Owners of above-ground pools want the floor cleaned while they do something else. We sell online to people who already own a small filter pump, and we need an automatic suction floor cleaner that runs from that pump alone, with nothing electric in the water. It should pick up sand and leaves, find its own way over a flat vinyl floor and free itself from the wall. When lowered in, it must sink upright without being shaken. Lifted out, it must keep its dirt. It lives in sun and chlorinated water.

The price is low, so cost matters a great deal, but returns would eat the margin: it must survive the parcel service, and the owner must be able to empty it without tools.

Our maker is an injection moulder with a hand assembly line. His moulds may have straight slides but no unscrewing cores, and the line has no gluing.

| Target | Limit |
|---|---|
| Volume | 150,000 a year |
| Size without hose and its fittings | inside a 300 mm cube |
| Dry mass without hose | 3 kg at most |
| Debris held | 0.8 kg, wet |
| Particles held back | 0.4 mm and larger |
| Pump | 3,400 to 5,700 L/h running free, 0.2 bar suction when shut off |
| Hose, existing | 6.5 m long, 34.4 mm over the ribs, 28.2 mm bore, right-hand rib of 5 mm pitch |
| Travel | 4 m/min or more |
| Change of heading | unaided, at least once a minute |
| Liner folds to cross | 5 mm high |
| Lifting by one hand, or setting down hard on one side, full of water | 110 N |
| Finger force to open for emptying | 10 N at most |
| Drop in its carton | 0.8 m |

## Design

## What the pump leaves us

The pump's rating is its free flow. Through 6.5 m of hose and a cleaner I count on about 1,500 L/h (417 cm³/s), still to be tested. That water must lift dirt, drive and steer.

Other load cases:
- **Blocked mesh:** 0.2 bar on about 250 cm² of open mesh is 500 N; whether mesh and ribs bear it is still to be worked out.
- **Handling:** 110 N at the handle or on one wheel.
- **Grip:** I aim for about 5 N of weight under water, so the tyres can never pull more than a few newtons.

## Turning water into travel

| Option | Result |
|---|---|
| Pulsing valve that jerks the cleaner along | At most 0.2 bar × 6.2 cm² = 12 N, in jerks; the lie of the hose decides the heading |
| Turbine ahead of the debris net | Leaves must pass the nozzle. At 16 mm instead of 8 mm, the jet's speed and its torque at rest halve |
| **Turbine behind the net** | Clean water, a narrow jet and eight fixed vanes |

The nozzle is 7.8 × 22 mm. With about 6 % of the flow leaking in behind it, the jet runs at 392 / 1.72 = 228 cm/s, or 2.3 m/s, and costs 2.6 kPa. I estimate 0.01 N m at 340 rpm and 0.035 N m at rest.

Water enters a 62 × 16 mm floor inlet at about 0.4 m/s, lifts a rubber flap, drops its dirt in the tray and rises through 0.30 mm mesh. Five rows of ribs under the chassis back the mesh. The flap shuts when the cleaner is lifted.

## Two wheels and a slow gear train

Two driven wheels can turn on the spot, though the 12 mm wide tail roller then slides sideways; with four wheels, whole tyres would scrub. The wheels are 150 mm across, which leaves room inside for a 128-tooth ring gear. From the turbine the ratio is 36/12 × 128/12 = 32, so 340 rpm becomes 10.6 rpm and 5.0 m/min.

All gears are module 1 spur gears with 0.2 mm backlash to let fine grit through. The 25° pressure angle lets a 12-tooth pinion work without undercut; 20° would need 17 teeth. Every gear shaft lies in the joint between chassis and turbine cover at z = 109 mm, so one cover traps them all.

## Getting away from the wall

| Option | Turning rate at 83 mm/s |
|---|---|
| Declutch one wheel | 83 / 208 = 0.40 rad/s, 23°/s, and it does not back off |
| **Reverse one wheel** | (83 + 113) / 208 = 0.94 rad/s, 54°/s |

The right wheel carries a 94-tooth external gear inside its ring gear. A sprung arm swings that wheel's pinion 3.09° from one to the other, from 58 to 53 mm centre distance. The gap between the tooth tips is 15.1 mm and the pinion is 14 mm across, so it leaves one gear before it meets the other.

A cam times the shift. Two worm stages could drive it, but their crossed shafts would leave the joint plane. Six equal compound gears on two shafts give (32/12)⁶ = 360, or about one cam turn a minute. The cam's two unlike dips should turn the cleaner by roughly 160° and 130°.

## Torque on each axis

| Axis | Needed | Available |
|---|---|---|
| Wheels | Grip, below 5 N at the tread | Running: 0.01 × 32 / 0.075 = 4.3 N; at rest: 15 N, both before gear losses. The tyres slip before the turbine stalls |
| Cam | 14 N at the roller × 36 mm × tan 38° = 0.4 N m | 0.01 × 360 × 0.9⁶ = 1.9 N m if the wheels take none, so the cam uses about a fifth of the turbine's torque at its worst |
| Steering arm | At most 0.01 × 3 / 0.006 = 5 N of tooth load in reverse, while running | About 7 N at the pinion from two springs |
| Hose swivel | Low friction | Free turning on an HDPE washer |

Bearings are plain and water-lubricated. Each wheel has two bushes on an 8 mm steel stub axle. With 110 N on the tread's outer edge, 23.5 mm outside the chassis, the axle sees 110 × 23.5 / 50.3 = 51 MPa; pushed sideways there, 110 × 75 / 50.3 = 164 MPa. Annealed 316 yields at about 205 MPa.

## Sinking upright

Four 3 mm steel plates, about 110 g each, sit low at nose and tail. Two foam floats sit high under the shell. Together they should keep it upright and nearly balanced on its axle, so the drive's reaction holds the tail roller down. Air leaves the shell through four 12 × 4 mm notches in the outlet's flange.

## Opening the tray

Screws need a tool, so two sprung levers hook the tray to the chassis plate. Square hooks would carry the load up to 3.7 mm on the opening side of their pins. A flooded tray weighs about 20 N; jerked up at three times that, it would put 30 N on each lever, and 30 × 3.7 = 111 N mm against the spring's 8.4 × 7.3 = 61 N mm would leave the rest to friction. So the hooks' faces slant by 9° and rest on the edges of their windows, 1.7 mm inside the pins and 20.6 mm above them. The load then passes 20.6 × tan 9° − 1.7 = 1.6 mm on the closing side, and the tray's weight pulls the hooks shut.

At the pad, pressed fully in, the spring takes 10.5 × 7.3 / 26 = 3 N. The flooded tray adds 10 × (1.6 + 0.3 × 20.6) / 26 = 3 N with a friction coefficient of 0.3, so opening takes about 6 N. Suction pulls the tray shut in use, and a 4.5 mm lip with 0.2 mm of play limits the leak.

## Materials and processes

At 150,000 a year every moulded shape earns a steel mould.

| Pieces | Material | Process and what it asks |
|---|---|---|
| Shells, handle | ASA, for sunlight | Injection moulded; 2.5 mm shell walls, seams that lean for draft |
| Chassis, turbine cover, base | ABS | Injection moulded; drafted ribs and posts, cored screw holes |
| Wheels, rotor, gears, cam, arm, ball end, bushes, rollers, levers, hub caps, spring seat, outlet | Acetal, for sliding and snapping | Injection moulded; teeth in one mould half where possible |
| Collar nut, net frame, brush holders | PP | Injection moulded; the nut's threads are 0.8 mm deep, so they strip off the core |
| Tyres, brushes | TPE | Injection moulded |
| Swivel washer | HDPE | Injection moulded |
| Trim floats, hose float | Closed-cell foam | Expanded in a shut mould |
| Stub axles, pinion shafts | Stainless 316 | Headed from wire, grooves rolled |
| Straight shafts and pins | Stainless 316 | Sawn from bar and chamfered |
| Ballast | Stainless 316 | Stamped |
| Springs | Stainless 316 | Coiled |
| Inlet flap | EPDM | Die cut |

Bought: hose, filter mesh, a 29 × 2 O-ring, grooved pins, retaining clips, 19 thread-forming screws and two M4 hub screws.

## Hose connection

There are no cables. The hose screws into the collar nut, which screws onto the swivelling outlet over the O-ring. A foam float carries the hose's lower end.

## Assembly and service

1. Fit stub axles and ballast to the chassis.
2. Lay in rotor, steering gears, idlers, arm and drive shaft. Of these, all geared shafts but the rotor's slide down short ramps into mesh.
3. Push the steering shaft through the arm into its ball end and clip it.
4. Screw down the cover, then push in the steering springs and their snap-in seat.
5. Add floats, washer and outlet, then side shells, then the centre shell with its handle.
6. Fit wheels, hose end and tray.

A wheel comes off with one cross-head screw.

## Check against the brief

| Target | Verdict |
|---|---|
| Volume | Not shown: the processes suit it, but mould cavities and assembly time are to be worked out |
| Size | Met: about 263 × 245 × 249 mm, each under 300 mm |
| Mass | I estimate 2.4 kg against 3 kg; the pieces are still to be added up |
| Debris | Room for wet sand: about 320 cm² × 3.1 cm = 1.0 L under the net, and 0.8 kg at 1.9 kg/L fills 0.4 L. Wet leaves pack looser and are to be tried; if they don't fit, the tray must grow |
| Particles | Held as drawn: 0.30 mm mesh, with a 0.1 mm gap to the chassis lip round it and up to 0.35 mm at the rotor's hubs. Moulding tolerances are to be added, and the hubs' gap tightened if it can pass 0.4 mm |
| Pump | To be tested, the smallest pump above all |
| Hose | Met: the nut's socket has the hose's right-hand 5 mm pitch and narrows from 35.4 to 33.9 mm to grip its 34.4 mm ribs |
| Travel | To be tested; 5.0 m/min at 340 rpm |
| Heading | To be tested; about 1.9 turns a minute |
| Folds | To be tested: the inlet clears by 6 mm, but the 16 mm tail roller must climb. Its cheeks clear the floor by only 4.5 mm, yet the roller meets a 5 mm fold square on at √(8² − 3²) = 7.4 mm ahead of its pin, where the cheeks reach less than 3 mm, so it lifts them over. A slanting fold can touch a cheek first, and is to be tested too |
| 110 N | To be tested as an assembly; the axle stays below yield, but its ABS bosses and the handle's screws are still to be calculated |
| Finger force | Met by the sum above: about 6 N of the allowed 10 N at each pad with the tray flooded |
| Drop | To be tested; a sideways fall lands on the hub caps, and the axle collars pass the blow to the chassis |
| Picking up sand and leaves, leaving the wall, sinking upright, keeping the dirt when lifted | To be tested |
| Sun and chlorine | Open: ASA suits the sun, but the ABS, acetal, PP and TPE outside need UV-stabilised grades, not yet chosen |
| Low cost | Not costed |

A trade-off I accept:
- About 6 % of the water leaks in at the rotor's hubs and the swivel and lifts no dirt.

Open before release:
- There is no flow regulator, so speed and turning rate follow the pump. If the smallest one gives less than 4 m/min, the nozzle must narrow.
- Low weight under water limits grip against a stiff hose. If the tyres slip, the floats must shrink.
- Chlorine attacks acetal. It needs a long soak test in chlorinated water, and a substitute if it cracks.
- The steering train has no slipping clutch. If grit jams the cam, the turbine at rest could load it with 0.035 × 360 × 0.9⁶ = 6.7 N m, and the last gear's teeth would break. A clutch must be added between that gear and the cam.

I do not accept latch hooks that rely partly on friction when a flooded tray hangs on them, for it could drop on a foot. That is why their faces slant.

design.py (build123d, millimetres) builds the pieces and their assembly, and ends with product, the parts list, where each made piece names the folder of its shop programs. Its other words: bodies: what moves as one, the first standing still; joins: how the copies of a body hold; joints: a tree, each at 0 in the pose drawn; after: joints that move first; holds_by: the pair that keeps a setting, or hand, or load; lifted: off the floor for this move; flexible: thin and springy; stops: copies that meet at the end of a range; couples: gears, screws, belts and cables; followers: pushed along until they touch; rolls: how it runs on the floor; springs: their two ends; order: each copy with the way it comes from, and how far; show: about six seconds of the product at work; comes_out: pulls right out; along: threaded on before the wire is fixed; limbs: a latch, tab or flap that bends as part of its piece; yearly: how many are made in a year; spec: the ratings, loads, sizes and flows of such a product; drives: what moves each axis; tools: tool points with their payload. Part 1 of 3:

FILE: design.py
"""Suction pool floor cleaner. x runs along the axle to the left wheel, the nose points to -y, z is up."""

import math
from functools import cache

from build123d import *


WALL = 2.5
DRAFT = 0.6  # on ribs, posts and bores
LEAN = math.tan(math.radians(DRAFT))
BOTH = (1, -1)
AXLE_Z = 75
RIM_Z = 66  # where the base meets the chassis
PILOT, SCREW_HOLE, WELL_D = 2.8, 3.9, 8  # for the 3.5 mm thread-forming screws
LEAD_IN, PRESS = 0.3, 0.05  # chamfer and interference of the pressed fits

# Skin: a dome, two fenders, a raised band, a bumper all round and a deck on top
DOME_AXIS, FENDER_AXIS = (-7, 82.5), (-4, 80.5)  # y, z
DOME = [(0, 120), (39, 117), (55, 113.5), (72, 107.5), (87, 96.8), (95, 87)]  # x, radius
FENDER = [(70, 94), (86, 100), (95, 99), (104, 94), (111, 85), (116.5, 70)]
PLAN_X = [0, 32, 55, 72, 87, 97, 106, 112, 116]
PLAN_NOSE = [138.5, 136, 131, 126, 120, 114.5, 107.5, 97, 80]
PLAN_TAIL = [124, 122, 118.5, 115, 109.5, 105, 99.5, 91.5, 78]
BAND_NOSE = [(-138.8, 57), (-138.1, 78), (-137, 100), (-133.5, 127), (-125, 154)]  # y, z on the middle plane
BAND_TOP = [(-125, 154), (-106.5, 173.5), (-84.5, 189.5), (-62, 198.5), (-35, 203.5), (-8, 204.5), (19, 203.5), (46, 198.5), (69, 189)]
BAND_TAIL = [(90, 173), (107, 152), (118, 127), (122.3, 100), (123.6, 78), (124.3, 57)]
BAND_CROWN = 800  # the band falls by x squared over this
CREASE_R, BAND_BLEND, DECK_BLEND, FENDER_BLEND = 2, 4, 3, 8
FLANK_X, FLANK_Y = (26, 43), -7.5
FLANK_HIGH = [(0, 207.5), (42, 205.5), (79, 196.5), (110, 174), (131, 144), (134.5, 114), (137, 82), (138, 57)]  # y from the middle, z
FLANK_LOW = [(0, 195.5), (33, 190.5), (62, 176.5), (84, 157.5), (99, 134.5), (109, 108.5), (112, 82), (113, 57)]
LEDGE_Z = [70, 72.5, 76, 80, 84.5, 88, 91, 93, 94.5]  # the bumper's crease at each PLAN_X
LEDGE_SLOPE = [0.8, 0.9, 1.1, 1.2, 1, 0.75, 0.5, 0.3, 0.15]
SHELL_Z = RIM_Z + 0.3
SKIRT = [(86.5, SHELL_Z), (103, 82), (113, 90.5)]  # x, z of the lower edge toward the arch
ARCH_R = 78
BADGE = [(-138.5, 124.5), (-129.8, 133.5), (-116.8, 166.5)]  # y, z of the flat on the nose
PANEL_FLOOR, PANEL_AXIS_Z, PANEL_FOOT_Z, PANEL_HEAD = [(50, 112.7), (65, 108.4)], 84.3, 113, (58, -84, 166)
DECK_Z, DECK_EDGE, DECK_HOLE = 207, 2, 44
DECK_TOP, DECK_FOOT, DECK_FOOT_Z = (26.5, -85, 55), (32, -102, 73), 174  # half width, front, rear
DECK_SCREWS, DECK_SEAT_Z = [(12, -47.5), (-12, -47.5), (0, 30.5)], 187
SEAM_X, SEAM_GAP, SEAM_LEAN = 72, 0.5, 0.012
LAP_WIDTH, LAP_THICK, LAP_PLAY, LAP_ANGLE = 3, 1.4, 0.4, 45
SIDE_SCREWS, SIDE_SEAT_Z, SIDE_HOLE_Z = [(77.5, -84), (77.5, 78)], 118, (147, 136)

# Handle
HANDLE_FRONT, HANDLE_REAR = [(59, 228), (37, 199)], [(112.5, 225.5), (102.5, 168)]  # y, z down each edge
HANDLE_HALF, HANDLE_TAPER, HANDLE_SPLAY, HANDLE_CROWN, HANDLE_WALL = 31, 0.105, 0.058, 2, 3.5
HANDLE_RIB_D, HANDLE_RIB_TIP_Z = 12, 220  # an upright round inside each leg, which runs out in the leaning wall
HANDLE_SCREW, HANDLE_SEAT_Z, HANDLE_BOSS_D, HANDLE_BOSS_Z = (25.5, 76), 174.5, 8.4, 191.5

# Wheels, measured outward from their inner edge
WHEEL_X, TYRE_WIDTH = 92, 24
TYRE_GROWTH = 1.2  # the tyre is moulded so much smaller in radius, and grows to 150 across on the rim
TYRE_R, CARCASS_R, SHOULDER_R = (r - TYRE_GROWTH for r in (75, 72.8, 73.6))
TREAD_PAIRS, TREAD_SPREAD, TREAD_END_Z = 36, 4.4, 19.5
TYRE_STRETCH = 0.021  # its bore is moulded so much under the rim
SEAT_R, FLANGE_R, FLANGE_Z = 66.7, 70, 22
RIM_LIP = (68.5, 2.5)  # radius and height of the lip that keeps the tyre from the chassis
FACE = [(14.55, 30.3), (45, 28), (FLANGE_R, 24.5)]  # radius, height
POCKETS, POCKET_FLOOR_Z = 6, 20.5
POCKET_FLOOR, POCKET_MOUTH = (29, 51, 16, 55), (14, 56, 32, 65)  # tip, corner, half width, outer arc
CAP_D, CAP_SEAT_Z, CAP_FLOOR, AXLE_D = 28, 23.5, 3.1, 8
BUSH_D, BUSH_LENGTH, BUSH_FLANGE = 12, 6.5, (15, 1.5)
HUB_END_Z, CAP_RIM_Z = 22.5, CAP_SEAT_Z + 0.9
AXLE_END_X, AXLE_BOSS_X, COLLAR_D, COLLAR_THICK, AXLE_GROOVE = 116.5, 77, 14, 2.3, (7, 1)

# Gears: module 1, 25 degrees. All shafts lie in the joint between chassis and cover
MODULE, PRESSURE, BACKLASH = 1, 25, 0.2
PINION_Z, IDLER_Z, COUPLING_Z, RING_Z, SUN_Z, STEERING_Z = 12, 19, 36, 128, 94, 32
GEAR_Z, SHAFT_D, BORE_D, HEX_AF, TIP_D, TIP_LENGTH = 109, 6, 6.2, 4.5, 4, 2
DRIVE_Y = -math.sqrt((MODULE * (RING_Z - PINION_Z) / 2) ** 2 - (GEAR_Z - AXLE_Z) ** 2)
REVERSE_Y = -math.sqrt((MODULE * (SUN_Z + PINION_Z) / 2) ** 2 - (GEAR_Z - AXLE_Z) ** 2)
IDLER_Y = [DRIVE_Y + MODULE * (COUPLING_Z + IDLER_Z * k) / 2 for k in (3, 1)]
ROTOR_Y = IDLER_Y[0] + MODULE * (IDLER_Z + PINION_Z) / 2
STACK_Y = ROTOR_Y + MODULE * (PINION_Z + STEERING_Z) / 2
TRAVEL_X, TRAVEL_FACE = 26.5, 7
STACK_X, STACK_STEP, STACK_GEARS, STEERING_FACE = -24.8, 5.75, 6, 4.5
PINION_X, PINION_FACE, PINION_HUB = 92.5, 7, 2.8
BALL_X, BALL_AF, BALL_NECK, SOCKET_X = 21.5, 10, 11, 17
SWING = round(math.degrees(math.asin((REVERSE_Y - DRIVE_Y) / (BALL_X + PINION_X + PINION_FACE / 2))), 2)  # from the ring gear to the sun gear
CAM_X, CAM_WIDTH, CAM_R, CAM_DIP = -65, 8, 32, 5.5
CAM_FLANK = 15  # degrees, alike on both sides of a dip, so that the wheels can be turned backward by hand
CAM_DIPS = [(159, 4.5), (292, 2)]  # angle from the roller, dwell: they turn the cleaner by about 160 and 130 degrees
ROLLER_D, ROLLER_X, ROLLER_WIDTH = 10, -68.2, 6
ROLLER_Y = ROTOR_Y - CAM_R - ROLLER_D / 2
ARM_Z, ARM_TUBE, ARM_TUBE_D, CHEEK_HEIGHT = (76.1, 83.7), (-44, -89.5), 11.5, 6.8
STRUT_LENGTH, STRUT_ANGLE, STRUT_HALF = 80, 20.5, 7
GUIDE_X, GUIDE_Y, GUIDE_PLAY = (-80, -63), -26.5, 0.6  # the slot in which the arm's cheeks slide, close behind the roller
SPRING_X, SPRING_Y, SPRING_D = (-50, -62), (DRIVE_Y - 6.2, -72.3), 7
STEERING_SPRING = {"wire": 0.7, "coils": 12, "free": 31}
SEAT_HALF, SEAT_HEIGHT, SEAT_ARM, SEAT_BARB = 12.5, 9, 1.8, 0.6  # the clip that backs the springs

# Turbine and gear case
ROTOR_R, ROTOR_HALF, DRUM_R, DRUM_HALF, VANES, HUB_D, HUB_HOLE = 39.2, 19.3, 17, 20.1, 8, 14.2, 14.7
CHAMBER_R, CHAMBER_HALF, NOZZLE, NOZZLE_WIDTH = 40, 20.6, 8, 22
SEAT_WALL, SEAT_DEPTH, END_PLAY = 3.4, 2.2, 0.3  # play at each end of a shaft in its pocket
RAMP, RAMP_ANGLE = 2.5, 20  # the slope down which a gear's shaft slides into mesh
TONGUE, TONGUE_HEIGHT, TONGUE_PLAY = 1.1, 2, 0.1  # round the chamber
CHAMBER_OUT = CHAMBER_HALF + SEAT_WALL
BEARING_X, STACK_END_X, SIDE_X, SPRING_WALL_Y = 35.6, -59.6, 88, -60
SHAFT_BUSH_D, SHAFT_BUSH_LENGTH = 10, 5
PLATE_Z, COVER_Z = RIM_Z + WALL, 130
COVER_Y, SPLASH_X, SPLASH_Z = (-74, 63), 78.5, 88
COVER_SCREWS = [(70, -28), (50, 48), (49, -65), (-38, -14), (-31, -64), (-79, 54)]
TRIM_FLOAT, TRIM_AT, TRIM_PEG_Y = (28, 90, 30), (44, -7), 25
BALLAST, BALLAST_PITCH, BALLAST_TOP = (130, 36, 3), 80, 89
BALLAST_STACKS = [(-95, 2), (80, 2)]  # y, plates: so nearly balanced that the drive holds the tail roller down
LIP_DEPTH, LIP_PLAY, NET_RIBS_X, NET_RIB, CROSSWAY = 4.5, 0.2, (0, 26, 45), 1.4, (-32, -9)  # under the chassis

# Outlet and hose
OUTLET_Y, OUTLET_TURN, OUTLET_D, OUTLET_BORE = -12.5, 25, 32, 24.2
RISER_Z, WASHER_THICK, OUTLET_FLANGE_D = 200.2, 1.5, 47  # the swivel
VENTS, VENT_WIDTH, VENT_DEPTH = 4, 12, 4  # notches in the flange, which let the air out of the shell through the deck's hole
NUT_Z, NUT_STEP_Z, NUT_TOP_Z, NUT_D, GRIP_D, FLUTES = 229, 248.5, 287, 36.5, 39.6, 8
THREAD_PITCH, THREAD_TURNS, THREAD_Z, THREAD_DEPTH, THREAD_ROOT_D = 4, 2, 238, 0.8, 30.6  # a moulded right-hand thread
SEAL_Z, SEAL_GROOVE_D, SEAL_GROOVE_WIDTH = 231.8, 29.8, 2.6  # for a 29 x 2 O-ring
HOSE_Z, HOSE_D, HOSE_ROOT_D, HOSE_PITCH, HOSE_RIBS, HOSE_WALL = 250.5, 34.4, 30, 5, 27, 0.9
HOSE_TURNS = 3  # of the nut's ridge in the hose's groove
FLOAT_D, FLOAT_HEIGHT, FLOAT_BORE, FLOAT_SEAM = 64, 53, 31, (0.6, 0.3)  # width and height of the seam

# Base: rows of z, nose y, corner x and y, side x and y
HULL = [(RIM_Z, -136.5, 77.5, -121.6, 88.5, -62), (48, -133.5, 77, -118, 88, -62), (39, -131, 64, -117, 87.5, -58), (30, -115, 52, -107, 86.5, -54), (19.5, -89, 44, -82, 80, -44)]
HULL_SHORTER = (14.5, 10.5, 4)  # nose, corner and side at the rear
FLOOR_Z, HULL_CORNER_R, HULL_FOOT_R = HULL[-1][0], 10, 4
INLET, INLET_Y, INLET_Z, INLET_GATE_Z = (62, 16), -6, (6, 33), 12  # its front wall is cut away to let leaves in
FLAP, FLAP_PEG_X, FLAP_PEG_Y = (70, 34, 1.5), (-22, 0, 22), 12
NET, NET_Y, NET_Z, NET_BORDER, MESH_THICK = (132, 226, 16), -7, 57, 4.5, 0.3
NET_DEPTH, NET_PEG_D, NET_GRIP = 4, 3.5, 0.09
BAY_X, BAY_HALF, CRANK, CRANK_Z = 70, 17.7, 7, (30, 37)  # bay and lever step in, to leave a finger room beside the wheel
LEVER_AT, LEVER_HALF, LEVER_THICK, HOOK_Y, HOOK_REACH, LEVER_SWING = (78.5, 48), 15.5, 3, 8, 2.2, 8
PIN_D, LEVER_PIN, HOOK_PLAY = 3, 40, 0.1
HOOK_SLANT, HOOK_SEAT = 0.35, (2.6, 0.1, 0.7)  # fall of the hook's face to its tip; width of its seat in the chassis, depth at the window and behind
LEVER_SPRING = {"wire": 0.7, "coils": 4, "free": 11.3, "fitted": 7.3, "z": 40.7}
BRUSH_LENGTH, BRUSH_FINGERS, FINGER_WIDTH, BRUSH_REACH, BRUSH_Y, HOLDER_PEG_X = 89, 7, 8, 14, 31, 30
BRUSH_DROP = 0.5  # of the free fingers into the floor, so that they press on it
HOLDER_Z, PEG_D, PEG_GRIP, PEG_BARB, PEG_FLATS, PEG_SLIT = 11.5, 4, 6, 0.45, 2.6, 1.5
FRONT_ROLLER_AT, FRONT_ROLLER_D, FRONT_ROLLER_WIDTH = (-112, 19), 16, 12
TAIL_ROLLER_AT = (96, FRONT_ROLLER_D / 2)  # it takes the drive's reaction and the hose's pull
# The rollers' cheeks: height over the pin, thickness at the edges and in the middle, reach toward the end of the base and toward the axle
FRONT_CHEEK = [(-4, 2.4, 2.6, 1.6, 1.6), (-2, 2.7, 3.1, 3.6, 3.8), (2, 3.2, 4, 4.8, 7), (6, 4, 6, 6, 14), (10, 5, 10, 7.5, 24), (15, 7, 18, 10.5, 30), (21, 10, 26, 14, 32)]
TAIL_CHEEK = [(-3.5, 2.4, 2.6, 2.2, 2.2), (-1.5, 2.6, 2.9, 4.2, 4.4), (8, 3, 3.4, 6, 14), (16, 3.3, 3.8, 7.5, 26), (26, 3.6, 4.1, 9, 27)]


def inset(points, by):
    """A row of points moved to its right-hand side."""
    moved = []
    for k, (u, v) in enumerate(points):
        (u0, v0), (u1, v1) = points[max(k - 1, 0)], points[min(k + 1, len(points) - 1)]
        run = math.hypot(u1 - u0, v1 - v0)
        moved.append((u + by * (v1 - v0) / run, v - by * (u1 - u0) / run))
    return moved


def both_sides(points):
    """A row of points that starts on the middle plane, with its mirror image before it."""
    points = list(points)
    return [(-u, *rest) for u, *rest in points[:0:-1]] + points


def polar(radius, degrees):
    return radius * math.cos(math.radians(degrees)), radius * math.sin(math.radians(degrees))


def across(x, *runs):
    """A closed outline in the plane at x: a curve through each run of (y, z), and a line back to the start."""
    edges = [Edge.make_spline([Vector(x, *p) for p in run], parameters=[float(k) for k in range(len(run))]) for run in runs]
    return Wire([*edges, Edge.make_line((x, *runs[-1][-1]), (x, *runs[0][0]))])


def prism(plane, points, start, end):
    """A polygon on a plane, drawn out from start to end along the plane's normal."""
    with BuildPart() as body:
        with BuildSketch(plane.offset(start)):
            with BuildLine():
                Polyline(*points, close=True)
            make_face()
        extrude(amount=end - start, dir=plane.z_dir)
    return body.part


def turned(*points):
    """A polygon of (radius, z), revolved about z."""
    with BuildPart() as body:
        with BuildSketch(Plane.XZ):
            with BuildLine():
                Polyline(*points, close=True)
            make_face()
        revolve(axis=Axis.Z)
    return body.part


def block(xs, ys, zs):
    return Solid.make_box(*(abs(b - a) for a, b in (xs, ys, zs)), Plane((min(xs), min(ys), min(zs))))


def rod(d, start, end):
    way = Vector(end) - Vector(start)
    return Solid.make_cylinder(d / 2, way.length, Plane(start, z_dir=way))


def rib(xs, ys, root, tip, lean=LEAN):
    """An upright block that has these sizes at its tip and grows toward its root."""
    (x0, x1), (y0, y1) = sorted(xs), sorted(ys)
    ends = [(root, abs(tip - root) * lean), (tip, 0)]
    return Solid.make_loft([Wire.make_polygon([(x0 - g, y0 - g, z), (x1 + g, y0 - g, z), (x1 + g, y1 + g, z), (x0 - g, y1 + g, z)]) for z, g in ends], ruled=True)


def post(at, d, root, tip, lean=LEAN):
    """An upright round that has this diameter at its tip and grows toward its root."""
    height = abs(tip - root)
    return Solid.make_cone(d / 2 + height * lean, d / 2, height, Plane((*at, root), x_dir=(1, 0, 0), z_dir=(0, 0, tip - root)))


def pilot(at, top, depth=15):
    """The cored hole for a thread-forming screw."""
    return post(at, PILOT - depth * LEAN, top, top - depth)


def gear_face(teeth, tip=1.0, root=1.25, thinner=BACKLASH / 2):
    """A spur gear's outline, with a tooth on +x; tip and root are in modules from the pitch circle."""
    pitch, angle = MODULE * teeth / 2, math.radians(PRESSURE)
    base, low, high = pitch * math.cos(angle), pitch - root * MODULE, pitch + tip * MODULE

    def half_tooth(r):
        slope = math.acos(min(base / r, 1))
        return math.degrees((math.pi * MODULE / 2 - thinner) / (2 * pitch) + math.tan(angle) - angle - math.tan(slope) + slope)

    flank, edges, step = [max(low, base), pitch, high], [], 360 / teeth
    for k in range(teeth):
        rise, fall = ([polar(r, k * step + way * half_tooth(r)) for r in flank] for way in (-1, 1))
        edges += [Edge.make_three_point_arc(*rise), Edge.make_line(rise[2], fall[2]), Edge.make_three_point_arc(*fall[::-1])]
        gap = [polar(low, k * step + half_tooth(low)), polar(low, (k + 1) * step - half_tooth(low))]
        if low < base:
            gap = [fall[0], *gap, polar(base, (k + 1) * step - half_tooth(base))]
        edges += [Edge.make_line(a, b) for a, b in zip(gap, gap[1:])]
    return Face(Wire(edges))


def toothed(teeth, start, end, **form):
    return Solid.extrude(gear_face(teeth, **form).moved(Location((0, 0, start))), (0, 0, end - start))


# ---------------------------------------------------------------- skin


def edges_at(body, xs, zs):
    """The edges whose middles lie so far from the middle plane, and so high."""
    return [edge for edge in body.edges() if xs[0] <= abs((edge @ 0.5).X) <= xs[1] and zs[0] <= (edge @ 0.5).Z <= zs[1]]


def about_cross_axis(points, axis, below):
    """A curve of (x, radius), revolved over the top about an axis along x, from so many degrees below it."""
    curve = [(x, -r) for x, r in points]
    with BuildPart() as body:
        with BuildSketch(Plane((0, *axis)).rotated((below, 0, 0))):
            with BuildLine():
                Spline(*curve)
                Polyline(curve[-1], (curve[-1][0], 0), (curve[0][0], 0), curve[0])
            make_face()
        revolve(axis=Axis((0, *axis), (-1, 0, 0)), revolution_arc=180 + 2 * below)
    return body.part


@cache
def band(depth):
    """The raised band and the bumper, which share one face at nose and tail; so far under the outer face."""
    nose, top = inset(BAND_NOSE, depth), inset(BAND_TOP + BAND_TAIL, depth)
    nose[-1] = top[0] = inset(BAND_NOSE + BAND_TOP[1:], depth)[len(nose) - 1]
    noses, tails = (inset(both_sides(zip(PLAN_X, halves)), depth) for halves in (PLAN_NOSE, PLAN_TAIL))
    sections = []
    for (x, front), (_, rear) in zip(noses, tails):
        fall, stretch = min(x * x / BAND_CROWN, 6) / (DECK_Z - RIM_Z), (front + rear) / (PLAN_NOSE[0] + PLAN_TAIL[0] - 2 * depth)
        sections.append(across(x, *([((y + PLAN_NOSE[0] - depth) * stretch - front, z - fall * (z - RIM_Z)) for y, z in run] for run in (nose, top))))
    envelope = Solid.make_loft(sections)
    high, low = ([(y + FLANK_Y, z) for y, z in inset(both_sides(run), by)] for run, by in ((FLANK_HIGH, depth / 2), (FLANK_LOW, depth)))
    x0, x1 = FLANK_X[0] - depth, FLANK_X[1] - depth * 0.7
    flanks = Solid.make_loft([across(-x1, low), across(-x0, high), across(x0, high), across(x1, low)], ruled=True)
    sections = []
    for x, front, rear, z, slope in both_sides(zip(PLAN_X, PLAN_NOSE, PLAN_TAIL, LEDGE_Z, LEDGE_SLOPE)):
        z -= depth * math.hypot(1, slope)
        corners = [(12, 50), (12, z - 12 * slope), (-30, z + 30 * slope)]
        x += math.copysign(1, x) * (abs(x) == PLAN_X[-1])
        sections.append(Wire.make_polygon([(x, rear + y, h) for y, h in corners] + [(x, -front - y, h) for y, h in corners[::-1]]))
    badge = inset(BADGE, depth)
    with BuildPart() as body:
        add(flanks)
        add(Solid.make_loft(sections))
        add(envelope, mode=Mode.INTERSECT)
        add(prism(Plane.YZ, [*badge, (-150, badge[-1][1]), (-150, badge[0][1])], -45, 45), mode=Mode.SUBTRACT)
        if not depth:
            fillet(edges_at(body, (27, 36), (95, DECK_Z)) + edges_at(body, (75, 90), (80, 90)), CREASE_R)
    return body.part


def deck(depth):
    with BuildPart() as body:
        for z, (half, front, rear) in ((DECK_FOOT_Z, DECK_FOOT), (DECK_Z - depth, DECK_TOP)):
            with BuildSketch(Plane.XY.offset(z)):
                with Locations((0, (front + rear) / 2)):
                    RectangleRounded(2 * (half - depth), rear - front - 2 * depth, half - depth - 1.5)
        loft(ruled=True)
        if not depth:
            fillet(body.edges().group_by(Axis.Z)[-1], DECK_EDGE)
    return body.part


@cache
def skin(depth):
    """The whole body as one solid, so far under its outer face."""
    fender = inset(FENDER, depth)
    with BuildPart() as body:
        add(about_cross_axis(inset(both_sides(DOME), depth), DOME_AXIS, 10))
        for side in BOTH:
            add(about_cross_axis([(side * x, r) for x, r in fender], FENDER_AXIS, 5))
        add(band(depth))
        add(deck(depth))
        if not depth:
            fillet([edge for edge in edges_at(body, (0, 29), (DECK_FOOT_Z, DECK_Z)) if max(end.Z for end in edge.vertices()) < DECK_Z - 3], DECK_BLEND)
            fillet(edges_at(body, (84, 88), (170, DECK_Z)), FENDER_BLEND)
            fillet(edges_at(body, (35, 39), (190, DECK_Z)), BAND_BLEND)
    return body.part


@cache
def underside():
    """All that lies below the shells' lower edge and inside the wheel arches."""
    edge = SKIRT + [(200, SKIRT[-1][1]), (200, -100)]
    with BuildPart() as room:
        add(prism(Plane.XZ, [(-x, z) for x, z in edge[::-1]] + edge, -200, 200))
        for side in BOTH:
            add(rod(2 * ARCH_R, (side * 100, 0, AXLE_Z), (side * 200, 0, AXLE_Z)))
    return room.part


def beyond_seam(shift, side=1):
    """All that lies outside the seam between the shells, which leans out a little for draft."""
    ends = [(side * (SEAM_X + shift + SEAM_LEAN * (z - RIM_Z)), z) for z in (-100, 300)]
    return prism(Plane.XZ, [*ends, (side * 200, 300), (side * 200, -100)], -200, 200)


def panel():
    """The sunk panel beside the band: deepest at its foot, with a faint step at its head."""
    (x0, r0), (x1, r1) = PANEL_FLOOR
    with BuildPart() as sunk:
        with BuildSketch(Plane((0, DOME_AXIS[0], PANEL_AXIS_Z))):
            with BuildLine():
                ThreePointArc((x0, -r0), ((x0 + x1) / 2, -(r0 + r1) / 2 - 0.3), (x1, -r1))
                Polyline((x1, -r1), (x1 + 4, -r1 - 2), (x0 - 4, -r0 - 4), (x0, -r0))
            make_face()
        revolve(axis=Axis((0, DOME_AXIS[0], PANEL_AXIS_Z), (-1, 0, 0)), revolution_arc=95)
        split(bisect_by=Plane((x0, DOME_AXIS[0] - r0 + 4, PANEL_FOOT_Z), z_dir=(0.1, -1, 1)))
        split(bisect_by=Plane(PANEL_HEAD, z_dir=(0.25, -1, 0.15)))
    return sunk.part


def handle_seats():
    return [(side * HANDLE_SCREW[0], HANDLE_SCREW[1]) for side in BOTH]


@cache
def make_centre_shell():
    with BuildPart() as room:
        add(skin(WALL))
        for at in DECK_SCREWS:
            add(post(at, WELL_D + 3.5, DECK_Z + 5, DECK_SEAT_Z), mode=Mode.SUBTRACT)
        for at in handle_seats():
            add(post(at, HANDLE_BOSS_D + 4.5, DECK_Z, HANDLE_SEAT_Z - WALL), mode=Mode.SUBTRACT)
    with BuildPart() as shell:
        add(skin(0))
        add(room.part, mode=Mode.SUBTRACT)
        add([underside(), beyond_seam(-SEAM_GAP / 2), beyond_seam(-SEAM_GAP / 2, -1)], mode=Mode.SUBTRACT)
        add([panel(), panel().mirror(Plane.YZ)], mode=Mode.SUBTRACT)
        add(post((0, OUTLET_Y), DECK_HOLE, DECK_Z + 1, DECK_Z - WALL - 0.5), mode=Mode.SUBTRACT)
        for at in DECK_SCREWS:
            add(post(at, WELL_D - 0.4, DECK_Z + 1, DECK_SEAT_Z + WALL), mode=Mode.SUBTRACT)
            add(rod(SCREW_HOLE, (*at, DECK_SEAT_Z - 1), (*at, DECK_Z)), mode=Mode.SUBTRACT)
        for at in handle_seats():
            add(post(at, HANDLE_BOSS_D + 0.4, DECK_Z, HANDLE_SEAT_Z), mode=Mode.SUBTRACT)
            add(rod(4.6, (*at, HANDLE_SEAT_Z - 5), (*at, DECK_Z)), mode=Mode.SUBTRACT)
    return shell.part


LAP_SLOPE = (DOME[4][1] - DOME[2][1]) / (DOME[4][0] - DOME[2][0])


def lap_radius(x, depth):
    """The radius of the cone that lies so far under the dome at the seam."""
    return DOME[3][1] + LAP_SLOPE * (x - DOME[3][0]) - depth * math.hypot(1, LAP_SLOPE)


def lap(outer, inner, xs, start):
    """A strip under the dome beside the seam, between two depths, from an angle above the front to the same above the rear."""
    corners = [(x, -lap_radius(x, depth)) for x, depth in zip((*xs, *xs[::-1]), (outer, outer, inner, inner))]
    with BuildPart() as strip:
        with BuildSketch(Plane((0, *DOME_AXIS)).rotated((-start, 0, 0))):
            with BuildLine():
                Polyline(*corners, close=True)
            make_face()
        revolve(axis=Axis((0, *DOME_AXIS), (-1, 0, 0)), revolution_arc=180 - 2 * start)
    return strip.part


@cache
def make_left_shell():
    with BuildPart() as room:
        add(skin(WALL))
        add(lap(WALL / 2, WALL + LAP_PLAY + LAP_THICK, (SEAM_X - LAP_WIDTH - 1, SEAM_X + 4), LAP_ANGLE), mode=Mode.SUBTRACT)
        for at in SIDE_SCREWS:
            add(post(at, 7, 170, SIDE_SEAT_Z), mode=Mode.SUBTRACT)
    with BuildPart() as kept:
        add(beyond_seam(SEAM_GAP / 2))
        add(lap(WALL + LAP_PLAY, 8, (SEAM_X - LAP_WIDTH, SEAM_X + 6), LAP_ANGLE - 3))
    with BuildPart() as shell:
        add(skin(0))
        add(room.part, mode=Mode.SUBTRACT)
        add(underside(), mode=Mode.SUBTRACT)
        add(kept.part, mode=Mode.INTERSECT)
        for at, top in zip(SIDE_SCREWS, SIDE_HOLE_Z):
            add(post(at, PILOT - 0.4, SIDE_SEAT_Z, top), mode=Mode.SUBTRACT)
    return shell.part


@cache
def make_right_shell():
    with BuildPart() as shell:
        add(make_left_shell())
        mirror(about=Plane.YZ, mode=Mode.REPLACE)
    return shell.part


def handle_form(depth):
    """The handle's arch, so far under its outer face and longer than the handle at both ends."""
    (front_y, front_z), (rear_y, rear_z) = HANDLE_FRONT[0], HANDLE_REAR[0]
    with BuildPart() as body:
        for y in (20, 130):
            top = front_z + (rear_z - front_z) * (y - front_y) / (rear_y - front_y) - depth
            upper, lower = (HANDLE_HALF - HANDLE_TAPER * (y - front_y) + HANDLE_SPLAY * (front_z - z) - depth for z in (top, 150))
            with BuildSketch(Plane.XZ.offset(-y)) as arch:
                with BuildLine():
                    ThreePointArc((-upper, top), (0, top + HANDLE_CROWN), (upper, top))
                    Polyline((upper, top), (lower, 150), (-lower, 150), (-upper, top))
                make_face()
                fillet(arch.vertices().group_by(Axis.Y)[-1], 4 if depth else 1.5)
        loft(ruled=True)
    return body.part


def handle_edge(edge, z):
    """y of the handle's front or rear edge at a height."""
    (y0, z0), (y1, z1) = edge
    return y0 + (y1 - y0) * (z - z0) / (z1 - z0)


HANDLE_RIB_Y = HANDLE_SCREW[1] + HANDLE_BOSS_D / 2 + 0.3


@cache
def handle_blank():
    """The handle before it is hollowed, with its front edge rounded."""
    outline = [(handle_edge(HANDLE_FRONT, z), z) for z in (190, 240)] + [(HANDLE_REAR[0][0], 240), HANDLE_REAR[0], (handle_edge(HANDLE_REAR, 155), 155)]
    with BuildPart() as blank:
        add(handle_form(0))
        add(prism(Plane.YZ, outline + [(outline[0][0], 155)], -60, 60), mode=Mode.INTERSECT)
        front = min(blank.faces(), key=lambda face: face.normal_at().Y + (face.center().Z < 190))
        fillet([edge for edge in front.edges() if (edge @ 0.5).Z > 191], 1.2)
    return blank.part


@cache
def make_handle():
    crest = HANDLE_HALF - HANDLE_WALL - HANDLE_TAPER * (HANDLE_RIB_Y - HANDLE_FRONT[0][0]) + HANDLE_SPLAY * (HANDLE_FRONT[0][1] - HANDLE_RIB_TIP_Z)
    with BuildPart() as room:
        add(handle_form(HANDLE_WALL))
        for side in BOTH:
            add(post((side * (crest + HANDLE_RIB_D / 2 + 0.3), HANDLE_RIB_Y), HANDLE_RIB_D, HANDLE_RIB_TIP_Z + 2, HANDLE_BOSS_Z - 2), mode=Mode.SUBTRACT)
    with BuildPart() as handle:
        add(handle_blank())
        add(room.part, mode=Mode.SUBTRACT)
        add(skin(0).moved(Location((0, 0, 0.3))), mode=Mode.SUBTRACT)
        for at in handle_seats():
            add(post(at, HANDLE_BOSS_D, HANDLE_BOSS_Z, HANDLE_SEAT_Z))
            add(post(at, 3.15, HANDLE_SEAT_Z, HANDLE_BOSS_Z - 2), mode=Mode.SUBTRACT)
    return handle.part


# ---------------------------------------------------------------- wheels


def pocket(grown):
    """One of the pockets between the spokes, on +x; grown gives its back."""
    with BuildPart() as hollow:
        for z, (tip, corner, half, arc), radius in ((POCKET_FLOOR_Z, POCKET_FLOOR, 3.5), (31, POCKET_MOUTH, 3)):
            g = grown * 0.5
            with BuildSketch(Plane.XY.offset(z - grown)) as outline:
                with BuildLine():
                    Polyline((corner + g / 2, -half - 1.5 * g), (tip - 2 * g, 0), (corner + g / 2, half + 1.5 * g))
                    ThreePointArc((corner + g / 2, half + 1.5 * g), (arc + g, 0), (corner + g / 2, -half - 1.5 * g))
                make_face()
                fillet(outline.vertices().group_by(Axis.X)[-1], 2 * radius - 1.5 + g)
                fillet(outline.vertices().sort_by(Axis.X)[0], radius + g)
        loft(ruled=True)
        fillet(hollow.edges().group_by(Axis.Z)[0], 2.5 + grown / 2)
    return hollow.part


def wheel_face(depth, *rest):
    """The dished face so far under its surface, closed by further corners of (radius, z), and revolved."""
    curve = [(r, z - depth) for r, z in FACE]
    with BuildPart() as body:
        with BuildSketch(Plane.XZ):
            with BuildLine():
                ThreePointArc(*curve)
                Polyline(curve[-1], *rest, curve[0])
            make_face()
        revolve(axis=Axis.Z)
    return body.part


@cache
def make_wheel():
    ring_tip, sun_tip = MODULE * (RING_Z / 2 - 0.9), MODULE * (SUN_Z / 2 + 1)
    hub, sun_in, slope, teeth_top = BUSH_D / 2 + WALL, sun_tip - 3.6, 0.55, 9
    with BuildPart() as room:
        add(turned((hub, 0), (sun_in, 0), (sun_in - slope / 2, 13), (sun_in - slope, 30), (hub + slope, 30)))
        wall = [(0, 0), (0, teeth_top), (0.1, teeth_top + 1), (0.2, 16), (0.65, 39)]  # draft above the teeth
        add(turned(*[(ring_tip - by, z) for by, z in wall], *[(sun_tip + by, z) for by, z in wall[::-1]]))
        add(wheel_face(WALL, (FLANGE_R, 0), (0, 0), (0, CAP_SEAT_Z - WALL), (FACE[0][0], CAP_SEAT_Z - WALL)), mode=Mode.INTERSECT)
        add(post((0, 0), CAP_D + 2 * WALL, 32, CAP_SEAT_Z - WALL), mode=Mode.SUBTRACT)
        with PolarLocations(0, POCKETS, start_angle=180 / POCKETS):
            add(pocket(WALL), mode=Mode.SUBTRACT)
    with BuildPart() as teeth:
        add(toothed(RING_Z, -1, teeth_top - 0.2, tip=1.25, root=1.1, thinner=-BACKLASH / 2))
        add(toothed(SUN_Z, -1, teeth_top - 0.2, tip=1.1), mode=Mode.SUBTRACT)
        add(turned((sun_in - 1, -1), (FLANGE_R, -1), (FLANGE_R, 1), (sun_in - 1, 1)))
    with BuildPart() as wheel:
        lip_r, lip_z = RIM_LIP
        rim = [(FLANGE_R, FLANGE_Z), (SEAT_R, FLANGE_Z - 0.2), (SEAT_R, lip_z + 0.2), (lip_r, lip_z), (lip_r - 0.3, 0)]
        r, deep, sink = BUSH_D / 2, BUSH_LENGTH + 0.5, BUSH_FLANGE[0] / 2 + 0.15
        seat = [(r + LEAD_IN, 0), (r, LEAD_IN), (r, deep)]
        waist = [(r - 0.4, deep), (r - 0.55, HUB_END_Z - deep)]
        bore = [*seat, *waist, *[(x, HUB_END_Z - z) for x, z in seat[::-1]], (sink, HUB_END_Z), (sink, CAP_SEAT_Z)]
        add(wheel_face(0, *rim, *bore, (FACE[0][0] - 0.1, CAP_SEAT_Z)))
        add(room.part, mode=Mode.SUBTRACT)
        with PolarLocations(0, POCKETS, start_angle=180 / POCKETS):
            add(pocket(0), mode=Mode.SUBTRACT)
        add(teeth.part, mode=Mode.SUBTRACT)
    return wheel.part


@cache
def make_tyre():
    """As moulded, before it is stretched on the rim."""
    seat, shoulder = SEAT_R * (1 - TYRE_STRETCH), TREAD_END_Z
    lip, flange, root = RIM_LIP[0] - TYRE_GROWTH, FLANGE_R - TYRE_GROWTH, CARCASS_R - 1.3
    rows = [(1, TYRE_R - 0.25, 1.2), (shoulder, TYRE_R, 1.45), (shoulder + 2, SHOULDER_R - 0.3, 0.8)]  # z, radius, half width of a rib
    tread = Solid.make_loft([Wire.make_polygon([(root, -w - 0.9, z), (r, -w, z), (r, w, z), (root, w + 0.9, z)]) for z, r, w in rows], ruled=True)
    with BuildPart() as tyre:
        rebate = [(seat, RIM_LIP[1] + 0.3), (lip + 0.05, RIM_LIP[1] + 0.1), (lip + 0.1, 1)]
        inside = [(flange + 0.1, TYRE_WIDTH), (flange + 0.05, FLANGE_Z), (seat + FLANGE_Z * LEAN, FLANGE_Z - 0.3), *rebate]
        add(turned((CARCASS_R - 0.2, 1), (CARCASS_R, shoulder - 1.5), (SHOULDER_R, shoulder), (SHOULDER_R - 0.1, TYRE_WIDTH - 0.8), (SHOULDER_R - 0.9, TYRE_WIDTH), *inside))
        for start in (0, TREAD_SPREAD):
            with PolarLocations(0, TREAD_PAIRS, start_angle=start):
                add(tread)
    return tyre.part


@cache
def make_hub_cap():
    top, rim, floor = FACE[0][1] + 0.2, CAP_D / 2, AXLE_END_X - WHEEL_X
    with BuildPart() as cap:
        outside = [(rim, CAP_RIM_Z), (rim - 0.1, top - 0.4), (rim - 0.5, top), (7, top + 0.2), (4.8, floor + CAP_FLOOR), (2.1, floor + CAP_FLOOR)]
        add(turned(*outside, (2.1, floor), (5.8, floor), (7.4, top - 2), (rim - 2.1, top - 2), (rim - 2, CAP_RIM_Z)))
    return cap.part


@cache
def make_wheel_bush():
    """Pressed into the hub up to its flange, which lies below z = 0; the axle's collar and the hub cap shut it in."""
    bore, seat, end, (flange_d, thick) = AXLE_D / 2 + 0.12, (BUSH_D + PRESS) / 2, BUSH_LENGTH, BUSH_FLANGE
    with BuildPart() as bush:
        add(turned((bore + 0.4, -thick), (flange_d / 2, -thick), (flange_d / 2, 0), (seat, 0), (seat, end - 1), (seat - LEAD_IN, end), (bore, end), (bore, 0.4 - thick)))
    return bush.part


@cache
def make_stub_axle():
    """z is the distance from the cleaner's middle plane. Knurled in the chassis, tapped M4 at its outer end."""
    r, start = AXLE_D / 2, AXLE_BOSS_X - 3
    floor, near = AXLE_GROOVE[0] / 2, AXLE_BOSS_X - AXLE_GROOVE[1]
    groove = [(r, near), (floor, near), (floor, AXLE_BOSS_X), (r, AXLE_BOSS_X)]  # for a DIN 6799 clip
    collar = [(r, SIDE_X), (COLLAR_D / 2, SIDE_X), (COLLAR_D / 2, SIDE_X + COLLAR_THICK), (r, SIDE_X + COLLAR_THICK)]
    with BuildPart() as axle:
        add(turned((0, start), (r - 0.5, start), (r, start + 0.5), *groove, *collar, (r, AXLE_END_X - 0.5), (r - 0.5, AXLE_END_X), (0, AXLE_END_X)))
        add(turned((0, AXLE_END_X), (2, AXLE_END_X), (2, AXLE_END_X - 10), (1.65, AXLE_END_X - 10), (1.65, AXLE_END_X - 12), (0, AXLE_END_X - 13)), mode=Mode.SUBTRACT)
    return axle.part


# ---------------------------------------------------------------- turbine and gears, each about z


def recess(inner, outer, face, depth):
    """A ring-shaped coring in a gear's side, from its face to a depth."""
    floor, out = face + depth, face - math.copysign(8, depth)
    return turned((inner, out), (outer, out), (outer, face), (outer - 0.15, floor), (inner + 0.15, floor), (inner, face))


@cache
def make_rotor():
    """z is x of the cleaner. Each vane is hollow toward the jet. The drum stands proud of the vanes: its rims are the thrust faces, and throttle the leak at the hubs."""
    steering_end, travel_end, web = STACK_X - STACK_STEP + 0.2, TRAVEL_X + TRAVEL_FACE, WALL / 2
    hub_ends = (-CHAMBER_OUT, TRAVEL_X - 0.8)
    with BuildSketch() as vane:
        with BuildLine():
            ThreePointArc((DRUM_R - 1, 1.1), (28, -1.2), (ROTOR_R - 1.7, 7.4))
            Line((ROTOR_R - 1.7, 7.4), (ROTOR_R - 0.4, 5.4))
            ThreePointArc((ROTOR_R - 0.4, 5.4), (28, -3.5), (DRUM_R - 1, -1.2))
            Line((DRUM_R - 1, -1.2), (DRUM_R - 1, 1.1))
        make_face()
    with BuildPart() as rotor:
        for side in BOTH:
            blade = extrude(vane.sketch, amount=ROTOR_HALF, dir=(0, 0, side), taper=1, mode=Mode.PRIVATE)
            with PolarLocations(0, VANES):
                add(blade)
        add(turned((DRUM_R - 2.4, 0), (DRUM_R - 2.2, DRUM_HALF), (DRUM_R - 0.2, DRUM_HALF), (DRUM_R, 0), (DRUM_R - 0.2, -DRUM_HALF), (DRUM_R - 2.2, -DRUM_HALF)))
        add(rod(2 * ROTOR_R + 0.4, (0, 0, -web), (0, 0, web)))
        add([post((0, 0), HUB_D, 0, end, 1.5 * LEAN) for end in hub_ends])
        add([toothed(PINION_Z, hub_ends[1], travel_end), toothed(PINION_Z, steering_end, hub_ends[0])])
        add(post((0, 0), 8.6, travel_end, BEARING_X - 0.3, 5 * LEAN))
        add(rod(BORE_D, (0, 0, -40), (0, 0, 40)), mode=Mode.SUBTRACT)
    return rotor.part


@cache
def make_idler():
    """z is x of the cleaner."""
    with BuildPart() as gear:
        add(toothed(IDLER_Z, TRAVEL_X, TRAVEL_X + TRAVEL_FACE))
        add(rod(9.2, (0, 0, CHAMBER_OUT + 0.3), (0, 0, BEARING_X - 0.3)))
        add([recess(4.7, 6.6, TRAVEL_X, 2.3), recess(4.7, 6.6, TRAVEL_X + TRAVEL_FACE, -2.3)], mode=Mode.SUBTRACT)
        add(rod(BORE_D, (0, 0, 20), (0, 0, 40)), mode=Mode.SUBTRACT)
    return gear.part


def hexagon(across_flats, z):
    return Wire.make_polygon([(*polar(across_flats / math.sqrt(3), 60 * k), z) for k in range(6)])


def hexagon_bore(mouth, end):
    """A light press fit on a shaft's hexagon, with a lead-in at the mouth, which meets the shaft's shoulder."""
    size = HEX_AF - PRESS
    return Solid.make_loft([hexagon(size + 2 * LEAD_IN, mouth), hexagon(size, mouth + math.copysign(LEAD_IN, end - mouth)), hexagon(size, end)], ruled=True)


COUPLING_END = TRAVEL_X + TRAVEL_FACE + 0.4


@cache
def make_coupling_gear():
    """z is x of the cleaner. It sits on the drive shaft's hexagon; its own hexagon socket turns the steering shaft."""
    far, rim = TRAVEL_X + TRAVEL_FACE, MODULE * COUPLING_Z / 2 - 3.4
    with BuildPart() as gear:
        add(toothed(COUPLING_Z, TRAVEL_X, far))
        add([recess(7.8, rim, TRAVEL_X, 1.2), recess(5.3, rim, far, -3.3)], mode=Mode.SUBTRACT)
        add([post((0, 0), 15.2, TRAVEL_X, SOCKET_X), rod(10, (0, 0, far), (0, 0, COUPLING_END))])
        add(Solid.make_loft([hexagon(BALL_AF + 1.2, SOCKET_X), hexagon(BALL_AF + 0.4, SOCKET_X + 0.5), hexagon(BALL_AF + 0.2, TRAVEL_X - 1)], ruled=True), mode=Mode.SUBTRACT)
        add(hexagon_bore(COUPLING_END, SOCKET_X), mode=Mode.SUBTRACT)
    return gear.part

@cache
def make_ball_end():
    """A crowned hexagon about its own middle, which lets the steering shaft swing while it is driven."""
    with BuildPart() as ball:
        add(Solid.make_loft([hexagon(BALL_AF - 0.8, -3.2), hexagon(BALL_AF, 0), hexagon(BALL_AF - 0.8, 3.2)], ruled=True))
        add(post((0, 0), 8.8, -3.2, -BALL_NECK))
        add(hexagon_bore(-BALL_NECK, 4), mode=Mode.SUBTRACT)
    return ball.part


@cache
def make_wheel_pinion():
    with BuildPart() as pinion:
        add(toothed(PINION_Z, 0, PINION_FACE))
        add(post((0, 0), 8.9, 0, -PINION_HUB, 5 * LEAN))
        add(hexagon_bore(-PINION_HUB, PINION_FACE + 1), mode=Mode.SUBTRACT)
    return pinion.part


@cache
def make_shaft_bush():
    """The flange lies below z = 0."""
    with BuildPart() as bush:
        add(turned((BORE_D / 2, -1.4), (6.5, -1.4), (6.5, 0), (SHAFT_BUSH_D / 2, 0), (SHAFT_BUSH_D / 2, SHAFT_BUSH_LENGTH), (BORE_D / 2, SHAFT_BUSH_LENGTH)))
    return bush.part


@cache
def make_steering_gear():
    with BuildPart() as gear:
        add(toothed(STEERING_Z, 0.5, 0.5 + STEERING_FACE))
        add(recess(5.2, MODULE * STEERING_Z / 2 - 3.2, 0.5, 2), mode=Mode.SUBTRACT)
        add(toothed(PINION_Z, 0.5 + STEERING_FACE, 2 * STACK_STEP - 0.2))
        add(rod(10, (0, 0, 0), (0, 0, 0.5)))
        add(rod(BORE_D, (0, 0, -1), (0, 0, 20)), mode=Mode.SUBTRACT)
    return gear.part


def cam_face():
    """The cam's outline: high arcs for running ahead, a dip for each turn. The roller stands on +x."""
    edges, ends = [], []
    for middle, dwell in CAM_DIPS:
        angles = [middle - dwell / 2 - CAM_FLANK, middle - dwell / 2, middle + dwell / 2, middle + dwell / 2 + CAM_FLANK]
        corners = [polar(CAM_R - CAM_DIP * (k in (1, 2)), a) for k, a in enumerate(angles)]
        edges += [Edge.make_line(*corners[:2]), Edge.make_three_point_arc(corners[1], polar(CAM_R - CAM_DIP, middle), corners[2]), Edge.make_line(*corners[2:])]
        ends.append((angles[0], angles[-1]))
    for (_, start), (end, _) in zip(ends, ends[1:] + ends[:1]):
        end += 360 * (end < start)
        edges.append(Edge.make_three_point_arc(*(polar(CAM_R, a) for a in (start, (start + end) / 2, end))))
    return Face(Wire(edges))


CAM_SOCKET = CAM_X - (STACK_X - STACK_STEP * STACK_GEARS + 0.1)  # below z = 0
CAM_BEARING = 14


@cache
def make_cam():
    """z runs outward from the cam's inner face. Its toothed socket sits on the last steering gear's pinion."""
    with BuildPart() as cam:
        add(Solid.extrude(cam_face(), (0, 0, CAM_WIDTH)))
        add(Solid.extrude(Face(cam_face().outer_wire().offset_2d(-WALL)).moved(Location((0, 0, WALL))), (0, 0, CAM_WIDTH)), mode=Mode.SUBTRACT)
        add([post((0, 0), 17.6, 0, CAM_SOCKET), post((0, 0), 10, WALL, SIDE_X - SEAT_WALL + CAM_X - 0.4)])
        add(toothed(PINION_Z, CAM_SOCKET - 1, 0, tip=1.1, root=1.15, thinner=0), mode=Mode.SUBTRACT)
        add([rod(BORE_D, (0, 0, -10), (0, 0, 30)), post((0, 0), BORE_D, 30, CAM_BEARING)], mode=Mode.SUBTRACT)
    return cam.part


@cache
def make_cam_roller():
    with BuildPart() as roller:
        Cylinder(ROLLER_D / 2, ROLLER_WIDTH, align=(Align.CENTER, Align.CENTER, Align.MIN))
        chamfer(roller.edges().filter_by(GeomType.CIRCLE), 0.4)
        Hole(1.6)
    return roller.part


@cache
def make_steering_arm():
    """Swings about an upright pivot under the ball end, and carries the steering shaft in its tube. Tube and cheeks each slide in a slot, so it cannot roll."""
    (low, high), (inner, outer), y = ARM_Z, ARM_TUBE, DRIVE_Y
    web = [(BALL_X - 4, low + 1), (BALL_X - 4, high - 0.5), (-5, high + 4), (inner + 1, GEAR_Z - 7.5), (inner - 3, GEAR_Z - 4.5), (-76, GEAR_Z - 4.5), (-70, high + 10), (-40, low + 1)]
    with BuildPart() as arm:
        add(prism(Plane.XZ, web, -y - 1.5, -y + 1.5))
        for side in BOTH:
            with BuildSketch(Plane.XZ.offset(-y)):
                with Locations(((BALL_X - 44) / 2, low + 1.6)):
                    Rectangle(BALL_X + 36, 2.6)
            extrude(amount=side * 5, taper=1)
            with BuildSketch(Plane.XZ.offset(-y)):  # the strut from the pivot up to the tube
                with Locations(Location((BALL_X - 4, low + 2), 180 - STRUT_ANGLE)):
                    Rectangle(STRUT_LENGTH, 2.6, align=(Align.MIN, Align.CENTER))
            extrude(amount=side * STRUT_HALF, taper=1)
        add([rod(11.6, (BALL_X, y, low), (BALL_X, y, high)), rod(ARM_TUBE_D, (inner, y, GEAR_Z), (outer, y, GEAR_Z))])
        for x in (ROLLER_X + 1.55, ROLLER_X - ROLLER_WIDTH - 1.55):
            cheek = Plane((x, y + 3.5, GEAR_Z), x_dir=(1, 0, 0), z_dir=(0, 1, 0))
            add(cheek * rib((-1.15, 1.15), (-CHEEK_HEIGHT / 2, CHEEK_HEIGHT / 2), 0, ROLLER_Y - y - 3.5 + 3.2))
        for x in SPRING_X:
            cup = Plane((x, y, GEAR_Z), x_dir=(1, 0, 0), z_dir=(0, -1, 0))
            add(cup * post((0, 0), SPRING_D + 3.4, 1, y - SPRING_Y[0] + 3))
            add(rod(SPRING_D + 0.4, (x, SPRING_Y[0], GEAR_Z), (x, y - 20, GEAR_Z)), mode=Mode.SUBTRACT)
        add([rod(7.25, (BALL_X, y, 70), (BALL_X, y, 90)), rod(BORE_D + 0.05, (inner + 1, y, GEAR_Z), (-95, y, GEAR_Z))], mode=Mode.SUBTRACT)
        add(on_axis(outer, y, GEAR_Z) * post((0, 0), BORE_D, 0, 0.5, 1), mode=Mode.SUBTRACT)
        add(rod(2.95, (-60, ROLLER_Y, GEAR_Z), (-90, ROLLER_Y, GEAR_Z)), mode=Mode.SUBTRACT)
    return arm.part


@cache
def make_spring_seat():
    """Pushed into the closed gear case from the front, it loads both steering springs and clicks behind their wall. y = 0 is the springs' seat."""
    inner, catch, half = SEAT_HALF + 0.15, SPRING_WALL_Y - SPRING_Y[1] + 0.05, SEAT_HEIGHT / 2
    outer, tip = inner + SEAT_ARM, SEAT_HALF - SEAT_BARB
    arm = [(outer, -WALL), (outer, catch + 3), (inner + 0.4, catch + 3), (tip, catch + 0.6), (tip, catch), (inner, catch), (inner, 0)]
    with BuildPart() as seat:
        with BuildSketch():
            with BuildLine():
                Polyline(*arm, *[(-x, y) for x, y in arm[::-1]], close=True)
            make_face()
        extrude(amount=half, both=True, taper=DRAFT)
        for x in SPRING_X:
            add(Plane((x - SPRING_MIDDLE, 0, 0), z_dir=(0, 1, 0)) * post((0, 0), 3, -1, 8, 0.08))
    return seat.part


# The x of each shaft's ends. The pins are cut to length, so that they fit their blind pockets.
MAIN_SHAFT = (-(SIDE_X - SEAT_WALL + SEAT_DEPTH) + END_PLAY, BEARING_X + SEAT_DEPTH - END_PLAY)
IDLER_PIN = (CHAMBER_OUT - SEAT_DEPTH + END_PLAY / 2, BEARING_X + SEAT_DEPTH - END_PLAY / 2)
STACK_PIN = (STACK_END_X - SEAT_DEPTH + END_PLAY / 2, SEAT_DEPTH - CHAMBER_OUT - END_PLAY / 2)
PINION_END, PINION_GROOVE = PINION_X + PINION_FACE, (3.2, 0.65)  # for a DIN 6799 clip
DRIVE_SHAFT = (TRAVEL_X - 0.5, PINION_END + TIP_LENGTH)
STEERING_SHAFT = (-PINION_END - TIP_LENGTH, BALL_X + 3)
# The x of their shoulders, beyond which they are hexagons
DRIVE_ROUND, STEERING_ROUND = (COUPLING_END, PINION_X - PINION_HUB), (PINION_HUB - PINION_X, BALL_X - BALL_NECK)
CLIP_X, CLIP_GROOVE = ARM_TUBE[0] + 0.2, (5, 0.75)
SPRING_MIDDLE = sum(SPRING_X) / 2


def shaft(ends):
    r, (start, end) = SHAFT_D / 2, ends
    return turned((0, start), (r - LEAD_IN, start), (r, start + LEAD_IN), (r, end - LEAD_IN), (r - LEAD_IN, end), (0, end))


def make_main_shaft():
    return shaft(MAIN_SHAFT)


def make_idler_pin():
    return shaft(IDLER_PIN)


def make_stack_pin():
    return shaft(STACK_PIN)


def pinion_shaft_profile(ends, shoulders):
    """Radius and z along a pinion's shaft before its hexagons are formed. The end that carries the pinion has a round tip for the clip."""
    r, corner, tip = SHAFT_D / 2, round(HEX_AF / math.sqrt(3) + 0.02, 2), TIP_D / 2
    halves = []
    for end, shoulder in zip(ends, shoulders):
        way = math.copysign(1, shoulder - end)
        if abs(end) > PINION_END:
            nose = [(tip - LEAD_IN, 0), (tip, LEAD_IN), (tip, TIP_LENGTH + 0.4), (corner, TIP_LENGTH + 1)]
        else:
            nose = [(tip, 0), (corner, 0.6)]
        halves.append([(0, end), *((radius, end + way * z) for radius, z in nose), (corner, shoulder), (r, shoulder)])
    return halves[0] + halves[1][::-1]


def pinion_shaft(ends, shoulders, *grooves):
    """Round between its shoulders; the hexagons beyond them pass through the bearings. A groove is its z, floor diameter and width."""
    with BuildPart() as bar:
        add(Solid.make_loft([hexagon(HEX_AF, z) for z in ends], ruled=True))
        add(rod(SHAFT_D, *((0, 0, z) for z in shoulders)))
        add(turned(*pinion_shaft_profile(ends, shoulders)), mode=Mode.INTERSECT)
        for z, floor, width in grooves:
            add(turned((floor / 2, z), (SHAFT_D, z), (SHAFT_D, z + width), (floor / 2, z + width)), mode=Mode.SUBTRACT)
    return bar.part


DRIVE_GROOVES = [(PINION_END, *PINION_GROOVE)]
STEERING_GROOVES = [(-PINION_END - PINION_GROOVE[1], *PINION_GROOVE), (CLIP_X, *CLIP_GROOVE)]


def make_drive_shaft():
    return pinion_shaft(DRIVE_SHAFT, DRIVE_ROUND, *DRIVE_GROOVES)


def make_steering_shaft():
    return pinion_shaft(STEERING_SHAFT, STEERING_ROUND, *STEERING_GROOVES)


# ---------------------------------------------------------------- chassis and turbine cover


def hull_outline(row, less=0.0, nose_less=0.0):
    """One of the base's rows as a closed outline, less so much all round."""
    z, nose, cx, cy, sx, sy = row
    edges = []
    for way, (a, b, c) in ((1, (0, 0, 0)), (-1, HULL_SHORTER)):
        tip, corner, side = way * (nose + a + less + nose_less), (cx - less * 0.8, way * (cy + b + less * 1.2 + nose_less)), (sx - less, way * (sy + c))
        run, rise = side[0] - corner[0], side[1] - corner[1]
        bulge = min(0.22 * run / abs(rise), 0.13)
        middle = (corner[0] + run / 2 + abs(rise) * bulge, corner[1] + rise / 2 - way * run * bulge)
        points = [(-side[0], side[1]), (-middle[0], middle[1]), (-corner[0], corner[1]), (0, tip), corner, middle, side]
        points = [(way * x, y, z) for x, y in points]
        edges += [Edge.make_three_point_arc(*points[k : k + 3]) for k in (0, 2, 4)]
        edges.append(Edge.make_line(points[-1], (points[-1][0], -way * (sy + HULL_SHORTER[2] - c), z)))
    return Wire(edges)


def chamber_walls():
    """The turbine chamber's front and rear, outside."""
    return ROTOR_Y - CHAMBER_R - WALL - 0.3, ROTOR_Y + CHAMBER_R + WALL


def seat_walls():
    """x and y of the walls that chassis and cover close round the shafts."""
    sides = [((side * (SIDE_X - SEAT_WALL), side * SIDE_X), (DRIVE_Y - 12, ROTOR_Y + 11)) for side in BOTH]
    bearing = ((BEARING_X, BEARING_X + SEAT_WALL), (DRIVE_Y - 10, ROTOR_Y + 9))
    stack = ((STACK_END_X - SEAT_WALL, STACK_END_X), (STACK_Y - 9, STACK_Y + 9))
    springs = ((SPRING_MIDDLE - SEAT_HALF - WALL, SPRING_MIDDLE + SEAT_HALF + WALL), (SPRING_WALL_Y - SEAT_WALL, SPRING_WALL_Y))
    guide = ((1 - SIDE_X, GUIDE_X[1]), (GUIDE_Y - SEAT_WALL, GUIDE_Y))
    return [*sides, bearing, stack, springs, guide]


def swung(x):
    """How far the steering shaft moves back at x."""
    return (BALL_X - x) * math.tan(math.radians(SWING))


def ramped_seats():
    """Diameter, ends and y of each seat whose shaft comes in down a ramp, and the side of y from which it comes."""
    idler, stack = ((start - END_PLAY / 2, end + END_PLAY / 2) for start, end in (IDLER_PIN, STACK_PIN))
    return [*((SHAFT_D, idler, y, -1) for y in IDLER_Y), (SHAFT_D, stack, STACK_Y, 1), (SHAFT_BUSH_D, (BEARING_X - 2, SIDE_X + 2), DRIVE_Y, -1)]


def ramp(d, xs, y, side):
    """The lead-in at one side of a seat in the chassis. The cover's half of the seat has none, and locks the shaft."""
    run, rise = polar(RAMP, RAMP_ANGLE)
    with BuildPart() as room:
        with BuildSketch(Plane.YZ.offset(xs[0])):
            with Locations((y + side * run / 2, GEAR_Z + rise / 2)):
                SlotCenterToCenter(RAMP, d, rotation=side * RAMP_ANGLE)
        extrude(amount=xs[1] - xs[0])
    return room.part


def tongue(play):
    """The outside of the tongue that stands round the chamber; with play, its rebate in the cover."""
    front, rear = ROTOR_Y - CHAMBER_R - 0.4, ROTOR_Y + CHAMBER_R + 0.05
    grown = TONGUE - 0.2 + play
    return rib((-CHAMBER_HALF - grown, CHAMBER_HALF + grown), (front - grown, rear + grown), GEAR_Z, GEAR_Z + TONGUE_HEIGHT + play, 0.1)
